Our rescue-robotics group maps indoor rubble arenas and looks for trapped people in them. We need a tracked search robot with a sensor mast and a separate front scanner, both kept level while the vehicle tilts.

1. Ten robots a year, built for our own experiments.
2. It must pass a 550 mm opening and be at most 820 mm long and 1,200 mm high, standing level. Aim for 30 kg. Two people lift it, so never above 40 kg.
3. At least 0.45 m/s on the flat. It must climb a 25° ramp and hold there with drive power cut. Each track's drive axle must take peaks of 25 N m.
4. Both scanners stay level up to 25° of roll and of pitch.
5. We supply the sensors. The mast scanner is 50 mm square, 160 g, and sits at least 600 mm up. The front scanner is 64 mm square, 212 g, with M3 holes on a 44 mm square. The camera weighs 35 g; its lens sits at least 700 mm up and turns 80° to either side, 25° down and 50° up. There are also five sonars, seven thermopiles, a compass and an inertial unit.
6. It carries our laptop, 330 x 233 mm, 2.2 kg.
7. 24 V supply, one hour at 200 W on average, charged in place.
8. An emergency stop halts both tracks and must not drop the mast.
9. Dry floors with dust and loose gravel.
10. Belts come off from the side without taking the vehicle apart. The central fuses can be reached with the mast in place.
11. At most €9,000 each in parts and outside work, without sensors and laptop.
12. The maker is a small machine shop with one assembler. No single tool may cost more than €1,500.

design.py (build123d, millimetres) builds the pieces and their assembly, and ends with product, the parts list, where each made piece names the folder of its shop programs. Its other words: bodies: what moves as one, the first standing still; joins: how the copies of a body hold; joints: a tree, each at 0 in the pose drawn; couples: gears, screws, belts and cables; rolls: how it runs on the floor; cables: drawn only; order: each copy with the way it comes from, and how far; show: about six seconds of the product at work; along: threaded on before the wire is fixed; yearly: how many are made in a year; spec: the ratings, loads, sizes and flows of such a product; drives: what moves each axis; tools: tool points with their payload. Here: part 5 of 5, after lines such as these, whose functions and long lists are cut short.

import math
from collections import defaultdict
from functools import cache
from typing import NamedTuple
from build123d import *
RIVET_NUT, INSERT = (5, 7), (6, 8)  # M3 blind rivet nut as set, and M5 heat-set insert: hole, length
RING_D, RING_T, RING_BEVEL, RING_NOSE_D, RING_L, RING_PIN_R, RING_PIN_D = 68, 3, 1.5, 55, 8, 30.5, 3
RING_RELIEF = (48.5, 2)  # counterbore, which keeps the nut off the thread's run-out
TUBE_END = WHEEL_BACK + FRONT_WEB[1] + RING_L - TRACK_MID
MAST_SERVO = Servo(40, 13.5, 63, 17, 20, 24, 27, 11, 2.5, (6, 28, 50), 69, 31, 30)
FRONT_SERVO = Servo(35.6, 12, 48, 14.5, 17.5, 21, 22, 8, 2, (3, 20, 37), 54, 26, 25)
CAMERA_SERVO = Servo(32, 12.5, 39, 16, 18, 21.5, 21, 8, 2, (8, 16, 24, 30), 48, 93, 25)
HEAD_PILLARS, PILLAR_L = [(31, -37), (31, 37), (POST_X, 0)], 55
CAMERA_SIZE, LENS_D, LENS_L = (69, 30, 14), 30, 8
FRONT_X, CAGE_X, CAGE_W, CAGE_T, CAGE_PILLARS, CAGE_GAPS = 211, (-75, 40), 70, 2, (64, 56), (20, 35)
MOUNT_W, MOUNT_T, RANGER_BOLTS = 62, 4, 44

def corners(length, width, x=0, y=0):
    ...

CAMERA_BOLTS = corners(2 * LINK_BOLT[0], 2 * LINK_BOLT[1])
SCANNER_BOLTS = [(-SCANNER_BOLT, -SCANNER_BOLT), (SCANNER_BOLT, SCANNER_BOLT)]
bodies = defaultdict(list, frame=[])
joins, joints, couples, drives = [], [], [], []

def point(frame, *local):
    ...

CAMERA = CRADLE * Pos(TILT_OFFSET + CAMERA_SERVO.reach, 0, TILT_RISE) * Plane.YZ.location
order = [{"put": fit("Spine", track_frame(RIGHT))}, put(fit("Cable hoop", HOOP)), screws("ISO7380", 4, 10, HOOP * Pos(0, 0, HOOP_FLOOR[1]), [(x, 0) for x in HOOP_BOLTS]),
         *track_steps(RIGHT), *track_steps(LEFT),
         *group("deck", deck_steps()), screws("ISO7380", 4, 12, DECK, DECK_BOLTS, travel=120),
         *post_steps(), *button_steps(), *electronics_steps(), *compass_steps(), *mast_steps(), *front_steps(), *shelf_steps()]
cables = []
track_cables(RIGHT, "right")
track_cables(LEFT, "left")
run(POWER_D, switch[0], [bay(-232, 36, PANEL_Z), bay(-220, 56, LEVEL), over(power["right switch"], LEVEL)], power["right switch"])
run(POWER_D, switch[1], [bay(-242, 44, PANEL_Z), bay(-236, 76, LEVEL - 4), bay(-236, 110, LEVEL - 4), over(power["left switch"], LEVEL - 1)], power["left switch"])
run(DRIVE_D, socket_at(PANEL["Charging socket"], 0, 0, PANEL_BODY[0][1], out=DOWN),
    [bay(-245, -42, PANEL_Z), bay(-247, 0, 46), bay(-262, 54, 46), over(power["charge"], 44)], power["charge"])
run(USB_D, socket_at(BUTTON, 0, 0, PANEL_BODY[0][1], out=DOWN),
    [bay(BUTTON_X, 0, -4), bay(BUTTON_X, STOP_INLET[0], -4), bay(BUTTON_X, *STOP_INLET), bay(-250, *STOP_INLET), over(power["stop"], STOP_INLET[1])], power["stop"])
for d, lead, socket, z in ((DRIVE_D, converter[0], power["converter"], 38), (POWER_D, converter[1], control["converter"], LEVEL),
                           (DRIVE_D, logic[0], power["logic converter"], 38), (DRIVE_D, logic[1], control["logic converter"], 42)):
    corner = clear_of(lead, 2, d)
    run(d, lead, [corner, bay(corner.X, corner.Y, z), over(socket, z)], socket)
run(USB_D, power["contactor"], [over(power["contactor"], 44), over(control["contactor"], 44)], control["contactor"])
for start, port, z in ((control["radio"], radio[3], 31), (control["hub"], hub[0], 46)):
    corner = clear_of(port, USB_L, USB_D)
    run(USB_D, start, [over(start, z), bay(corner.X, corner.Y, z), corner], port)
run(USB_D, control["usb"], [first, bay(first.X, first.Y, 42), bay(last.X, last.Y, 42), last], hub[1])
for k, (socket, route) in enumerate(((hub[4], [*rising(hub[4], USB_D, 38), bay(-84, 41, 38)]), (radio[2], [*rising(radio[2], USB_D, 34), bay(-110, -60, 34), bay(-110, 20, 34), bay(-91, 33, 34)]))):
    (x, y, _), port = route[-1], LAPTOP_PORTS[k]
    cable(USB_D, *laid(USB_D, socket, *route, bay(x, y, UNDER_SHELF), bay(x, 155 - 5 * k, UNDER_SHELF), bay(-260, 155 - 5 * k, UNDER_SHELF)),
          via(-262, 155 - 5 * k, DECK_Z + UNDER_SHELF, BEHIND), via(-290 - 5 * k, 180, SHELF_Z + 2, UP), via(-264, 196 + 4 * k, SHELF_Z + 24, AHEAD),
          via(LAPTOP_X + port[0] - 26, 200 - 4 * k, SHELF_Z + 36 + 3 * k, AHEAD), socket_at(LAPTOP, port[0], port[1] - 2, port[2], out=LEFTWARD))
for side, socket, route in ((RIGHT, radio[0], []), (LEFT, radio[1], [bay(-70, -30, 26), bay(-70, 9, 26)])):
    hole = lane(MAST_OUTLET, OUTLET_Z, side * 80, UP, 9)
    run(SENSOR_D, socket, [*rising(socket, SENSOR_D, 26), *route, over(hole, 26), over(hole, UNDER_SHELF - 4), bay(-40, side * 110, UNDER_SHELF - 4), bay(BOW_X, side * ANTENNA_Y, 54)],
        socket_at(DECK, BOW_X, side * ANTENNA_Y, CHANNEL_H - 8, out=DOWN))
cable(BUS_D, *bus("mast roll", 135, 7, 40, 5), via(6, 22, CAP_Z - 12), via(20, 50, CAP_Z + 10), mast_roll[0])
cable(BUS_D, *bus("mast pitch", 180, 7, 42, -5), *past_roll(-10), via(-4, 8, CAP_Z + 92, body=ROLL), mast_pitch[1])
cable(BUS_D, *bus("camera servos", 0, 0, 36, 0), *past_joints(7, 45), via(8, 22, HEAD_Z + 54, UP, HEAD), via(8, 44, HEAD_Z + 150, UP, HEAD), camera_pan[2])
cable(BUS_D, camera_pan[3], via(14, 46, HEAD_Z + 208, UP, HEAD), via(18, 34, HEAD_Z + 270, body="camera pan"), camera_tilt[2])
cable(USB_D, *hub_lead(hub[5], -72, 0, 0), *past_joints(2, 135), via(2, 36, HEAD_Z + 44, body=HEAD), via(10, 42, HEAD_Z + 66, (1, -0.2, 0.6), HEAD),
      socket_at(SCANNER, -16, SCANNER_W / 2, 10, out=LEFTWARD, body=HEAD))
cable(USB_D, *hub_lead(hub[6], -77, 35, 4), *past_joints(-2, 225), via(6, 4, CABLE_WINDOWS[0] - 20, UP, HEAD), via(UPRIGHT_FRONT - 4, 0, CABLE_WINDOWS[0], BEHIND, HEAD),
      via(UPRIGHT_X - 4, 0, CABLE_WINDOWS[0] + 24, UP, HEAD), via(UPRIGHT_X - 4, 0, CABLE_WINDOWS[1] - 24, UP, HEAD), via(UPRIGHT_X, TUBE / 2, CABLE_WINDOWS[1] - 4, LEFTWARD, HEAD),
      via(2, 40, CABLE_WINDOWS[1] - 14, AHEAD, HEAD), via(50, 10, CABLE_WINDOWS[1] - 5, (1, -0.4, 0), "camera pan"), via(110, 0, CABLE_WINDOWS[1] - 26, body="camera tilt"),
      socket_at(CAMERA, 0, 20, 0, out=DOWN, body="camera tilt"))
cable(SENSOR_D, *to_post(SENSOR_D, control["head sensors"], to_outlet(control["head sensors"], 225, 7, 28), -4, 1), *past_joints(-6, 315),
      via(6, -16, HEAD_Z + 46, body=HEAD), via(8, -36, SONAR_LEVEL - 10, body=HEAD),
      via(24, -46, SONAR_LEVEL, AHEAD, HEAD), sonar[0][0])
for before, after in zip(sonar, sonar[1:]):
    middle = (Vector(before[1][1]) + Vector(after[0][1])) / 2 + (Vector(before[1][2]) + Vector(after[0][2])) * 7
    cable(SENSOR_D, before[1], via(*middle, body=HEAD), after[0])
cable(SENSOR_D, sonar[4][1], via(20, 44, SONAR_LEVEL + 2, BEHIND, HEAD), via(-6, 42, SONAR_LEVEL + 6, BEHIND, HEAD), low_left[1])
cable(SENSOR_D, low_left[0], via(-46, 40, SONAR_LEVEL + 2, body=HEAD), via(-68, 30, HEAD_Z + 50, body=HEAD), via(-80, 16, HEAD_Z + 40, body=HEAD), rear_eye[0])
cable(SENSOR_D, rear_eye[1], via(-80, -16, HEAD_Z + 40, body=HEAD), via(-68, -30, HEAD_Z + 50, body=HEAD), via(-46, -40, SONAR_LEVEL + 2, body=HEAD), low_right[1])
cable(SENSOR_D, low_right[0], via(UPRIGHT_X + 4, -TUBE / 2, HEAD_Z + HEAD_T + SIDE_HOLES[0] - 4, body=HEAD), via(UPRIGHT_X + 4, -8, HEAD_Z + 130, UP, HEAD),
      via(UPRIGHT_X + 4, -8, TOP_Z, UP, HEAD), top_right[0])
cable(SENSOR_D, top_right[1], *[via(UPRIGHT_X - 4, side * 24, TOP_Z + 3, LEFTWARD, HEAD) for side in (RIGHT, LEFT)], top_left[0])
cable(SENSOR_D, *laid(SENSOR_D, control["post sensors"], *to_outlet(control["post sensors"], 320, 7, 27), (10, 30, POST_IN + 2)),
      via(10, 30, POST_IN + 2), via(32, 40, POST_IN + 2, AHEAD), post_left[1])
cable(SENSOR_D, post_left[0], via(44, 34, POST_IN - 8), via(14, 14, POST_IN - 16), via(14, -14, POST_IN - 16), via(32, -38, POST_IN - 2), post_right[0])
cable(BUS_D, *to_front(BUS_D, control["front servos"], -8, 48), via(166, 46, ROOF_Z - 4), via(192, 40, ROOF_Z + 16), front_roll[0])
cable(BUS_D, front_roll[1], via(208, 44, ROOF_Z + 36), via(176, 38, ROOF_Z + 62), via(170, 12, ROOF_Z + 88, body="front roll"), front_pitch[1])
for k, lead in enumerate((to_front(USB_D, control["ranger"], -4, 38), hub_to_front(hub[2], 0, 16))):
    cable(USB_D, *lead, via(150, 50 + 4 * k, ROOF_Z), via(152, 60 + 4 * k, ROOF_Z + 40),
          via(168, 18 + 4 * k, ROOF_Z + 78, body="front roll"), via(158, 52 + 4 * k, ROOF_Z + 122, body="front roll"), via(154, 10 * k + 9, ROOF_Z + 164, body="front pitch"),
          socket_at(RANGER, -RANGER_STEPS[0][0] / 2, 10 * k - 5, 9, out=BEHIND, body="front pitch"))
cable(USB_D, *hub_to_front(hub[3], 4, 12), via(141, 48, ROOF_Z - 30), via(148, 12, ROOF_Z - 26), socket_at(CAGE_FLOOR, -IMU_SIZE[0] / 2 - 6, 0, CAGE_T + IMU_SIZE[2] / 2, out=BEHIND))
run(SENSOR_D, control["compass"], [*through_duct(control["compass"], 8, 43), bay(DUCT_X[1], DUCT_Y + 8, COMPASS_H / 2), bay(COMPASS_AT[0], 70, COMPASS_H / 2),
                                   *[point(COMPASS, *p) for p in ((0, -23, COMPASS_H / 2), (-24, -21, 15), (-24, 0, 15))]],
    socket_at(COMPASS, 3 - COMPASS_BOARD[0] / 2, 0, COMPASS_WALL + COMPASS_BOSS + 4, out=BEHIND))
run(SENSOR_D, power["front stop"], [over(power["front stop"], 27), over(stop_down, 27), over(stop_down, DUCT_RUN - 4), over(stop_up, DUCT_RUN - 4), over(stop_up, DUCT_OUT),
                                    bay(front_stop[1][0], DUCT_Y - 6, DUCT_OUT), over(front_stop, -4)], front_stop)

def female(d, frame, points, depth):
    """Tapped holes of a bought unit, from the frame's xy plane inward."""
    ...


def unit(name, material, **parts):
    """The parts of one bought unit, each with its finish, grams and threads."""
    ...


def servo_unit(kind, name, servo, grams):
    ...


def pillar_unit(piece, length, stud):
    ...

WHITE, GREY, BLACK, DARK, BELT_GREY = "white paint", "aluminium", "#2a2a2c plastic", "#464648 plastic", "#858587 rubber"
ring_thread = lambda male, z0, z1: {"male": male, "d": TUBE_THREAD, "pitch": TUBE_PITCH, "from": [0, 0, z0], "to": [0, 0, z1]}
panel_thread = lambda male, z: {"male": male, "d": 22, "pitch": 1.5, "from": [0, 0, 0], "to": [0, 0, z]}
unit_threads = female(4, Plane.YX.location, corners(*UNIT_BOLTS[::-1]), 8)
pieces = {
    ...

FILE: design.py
    **unit("wireless access point 5 GHz, 12 V 6 W", "plastic", Access_point=(DARK, 130, unit_threads)),
    **unit("USB hub, 5 ports, 12 V 10 W", "plastic", Hub=(DARK, 90, unit_threads)),
    **unit("rod antenna 5 GHz with bulkhead stud", "plastic", Antenna=(BLACK, 28, [{"male": True, "d": 6, "pitch": 1, "from": [0, 0, 0], "to": [0, 0, -9]}])),
    **unit("laptop 14 inch, with its own battery", "plastic", Laptop=(DARK, 2200)),
    **unit("emergency stop switch 22 mm, latching, normally closed, 24 V 3 A", "plastic", Stop_button=("#c0281e plastic", 32, [panel_thread(True, -14)])),
    **unit("battery main switch 22 mm, two poles, 48 V 30 A", "plastic", Main_switch=(BLACK, 40, [panel_thread(True, -14)])),
    **unit("panel socket 22 mm, two poles, keyed, 10 A", "plastic", Charging_socket=(BLACK, 16, [panel_thread(True, -14)])),
    **unit("panel nut M22 x 1.5", "plastic", Panel_nut=(BLACK, 2, [panel_thread(False, 6)])),
    **unit("cable grommet 28 x 24 for 3 mm", "rubber", Deck_grommet=("black rubber", 3)),
    **unit("cable grommet 28 x 24 for 1.5 mm", "rubber", Cover_grommet=("black rubber", 3)),
    **unit("cable grommet 28 x 24 for 4 mm", "rubber", Plate_grommet=("black rubber", 3)),
    **unit("cable grommet 10 x 6 for 1.5 mm", "rubber", Lead_grommet=("black rubber", 0.5)),
    **unit("split cable grommet 22 x 18 for 2 mm", "rubber", Lid_grommet=("black rubber", 2)),
    **unit("cable grommet 18 x 14 for 5 mm", "rubber", Head_grommet=("black rubber", 2)),
    **unit("cable grommet 22 x 18 for 2 mm", "rubber", Post_grommet=("black rubber", 2)),
    **unit("self-adhesive hook-and-loop tape 25 x 150", "plastic", Laptop_tape=(BLACK, 5)),
    **unit("blind rivet nut M3, thin head, for a 5 mm hole", "steel", Rivet_nut=("zinc steel", 0.7, female(3, Pos(), [(0, 0)], RIVET_NUT[1]))),
    **unit("adhesive cable clip 28 x 28", "plastic", Cable_clip=(BLACK, 2)),
    **unit("compass module 5 V, I2C", "FR4", Compass=("#14801e plastic", 5)),
    **unit("inertial measurement unit 5 V, USB", "plastic", Inertial_unit=("#d2601a plastic", 55)),
    **unit("thermopile sensor 5 V, I2C, TO-39", "steel", Thermopile=("blackened steel", 1)),
    **unit("ultrasonic range sensor module 5 V, I2C", "FR4", Sonar=("#8c1010 plastic", 4), Sonar_barrel=("#e4e4e6 paint", 3)),
    **unit("laser scanner 240 degrees, 4 m, 5 V 2.5 W, USB", "plastic",
           Scanner=("#a0a0a2 plastic", 110, female(3, Plane.YX.location, SCANNER_BOLTS, 6)), Scanner_optics=("#101012 plastic", 48), Scanner_cap=("#1414e0 plastic", 2)),
    **unit("laser scanner 270 degrees, 30 m, 12 V 8 W, USB", "plastic",
           Ranger=("#404042 plastic", 170, female(3, Plane.YX.location, corners(RANGER_BOLTS, RANGER_BOLTS), 6)), Ranger_ring=("#a8601c plastic", 12), Ranger_cap=(DARK, 30)),
    **unit("USB camera 5 V with microphone", "plastic", Camera=("#4c484e plastic", 35, female(2.5, Plane.YX.location, [(y, x) for x, y in CAMERA_BOLTS], 6))),
    **servo_unit("Mast", "bus servo 12 V, 8 N m stall, 225:1, RS-485", MAST_SERVO, (141, 12)),
    **servo_unit("Front", "bus servo 12 V, 3.7 N m stall, 193:1, RS-485", FRONT_SERVO, (70, 8)),
    **servo_unit("Camera", "bus servo 12 V, 1.5 N m stall, 193:1, RS-485", CAMERA_SERVO, (54, 6)),
    **pillar_unit("Short_pillar", CAGE_GAPS[0], 4),
    **pillar_unit("Long_pillar", CAGE_GAPS[1], 6),
    **pillar_unit("Head_pillar", PILLAR_L, 0),
}
pieces["Front axle"]["threads"] = [ring_thread(True, end * TUBE_END, end * (TUBE_END - RING_L)) for end in (-1, 1)]
pieces["Ring nut"]["threads"] = [ring_thread(False, RING_RELIEF[1], RING_L)]

product = {
    "name": "Tracked search robot with sensor mast",
    "yearly": 10,
    "pieces": pieces,
    "bodies": bodies,
    "joins": joins,
    "joints": joints,
    "couples": couples,
    "drives": drives,  # the servos' and gearmotors' gears, bearings and sensors are inside the bought units
    "rolls": {"along": [1, 0, 0], "wheels": [["right drive", "Rear wheel-1"], ["left drive", "Rear wheel-3"]], "driven_by": "right drive"},
    "tools": [{"on": "Camera-1", "at": point(CAMERA, 0, 0, CAMERA_SIZE[2] + LENS_L), "payload_kg": 0}],  # it carries nothing but its sensors
    "cables": cables,
    "order": order,
    "show": [
        {"move": {"right drive": 200, "left drive": 200}, "seconds": 1.5},
        {"move": {"mast roll": 18, "front roll": 22, "mast pitch": -15, "front pitch": -25}, "seconds": 1},
        {"move": {"mast roll": -18, "front roll": -22, "mast pitch": 18, "front pitch": 28}, "seconds": 1.2},
        {"move": {"mast roll": 0, "front roll": 0, "mast pitch": 0, "front pitch": 0, "camera pan": -70, "camera tilt": 40}, "seconds": 1},
        {"move": {"camera pan": 70, "camera tilt": -20}, "seconds": 1.3},
        {"move": {"camera pan": 0, "camera tilt": 0, "right drive": 0, "left drive": 0}, "seconds": 1.5},
    ],
    "spec": {"grams": 30000, "size": [732, 490, 1072], "volts": 24, "watts": 200, "run_hours": 1,
             "loads": [{"joint": f"{hand} drive", "newton_metres": 25} for hand in ("right", "left")]},
}
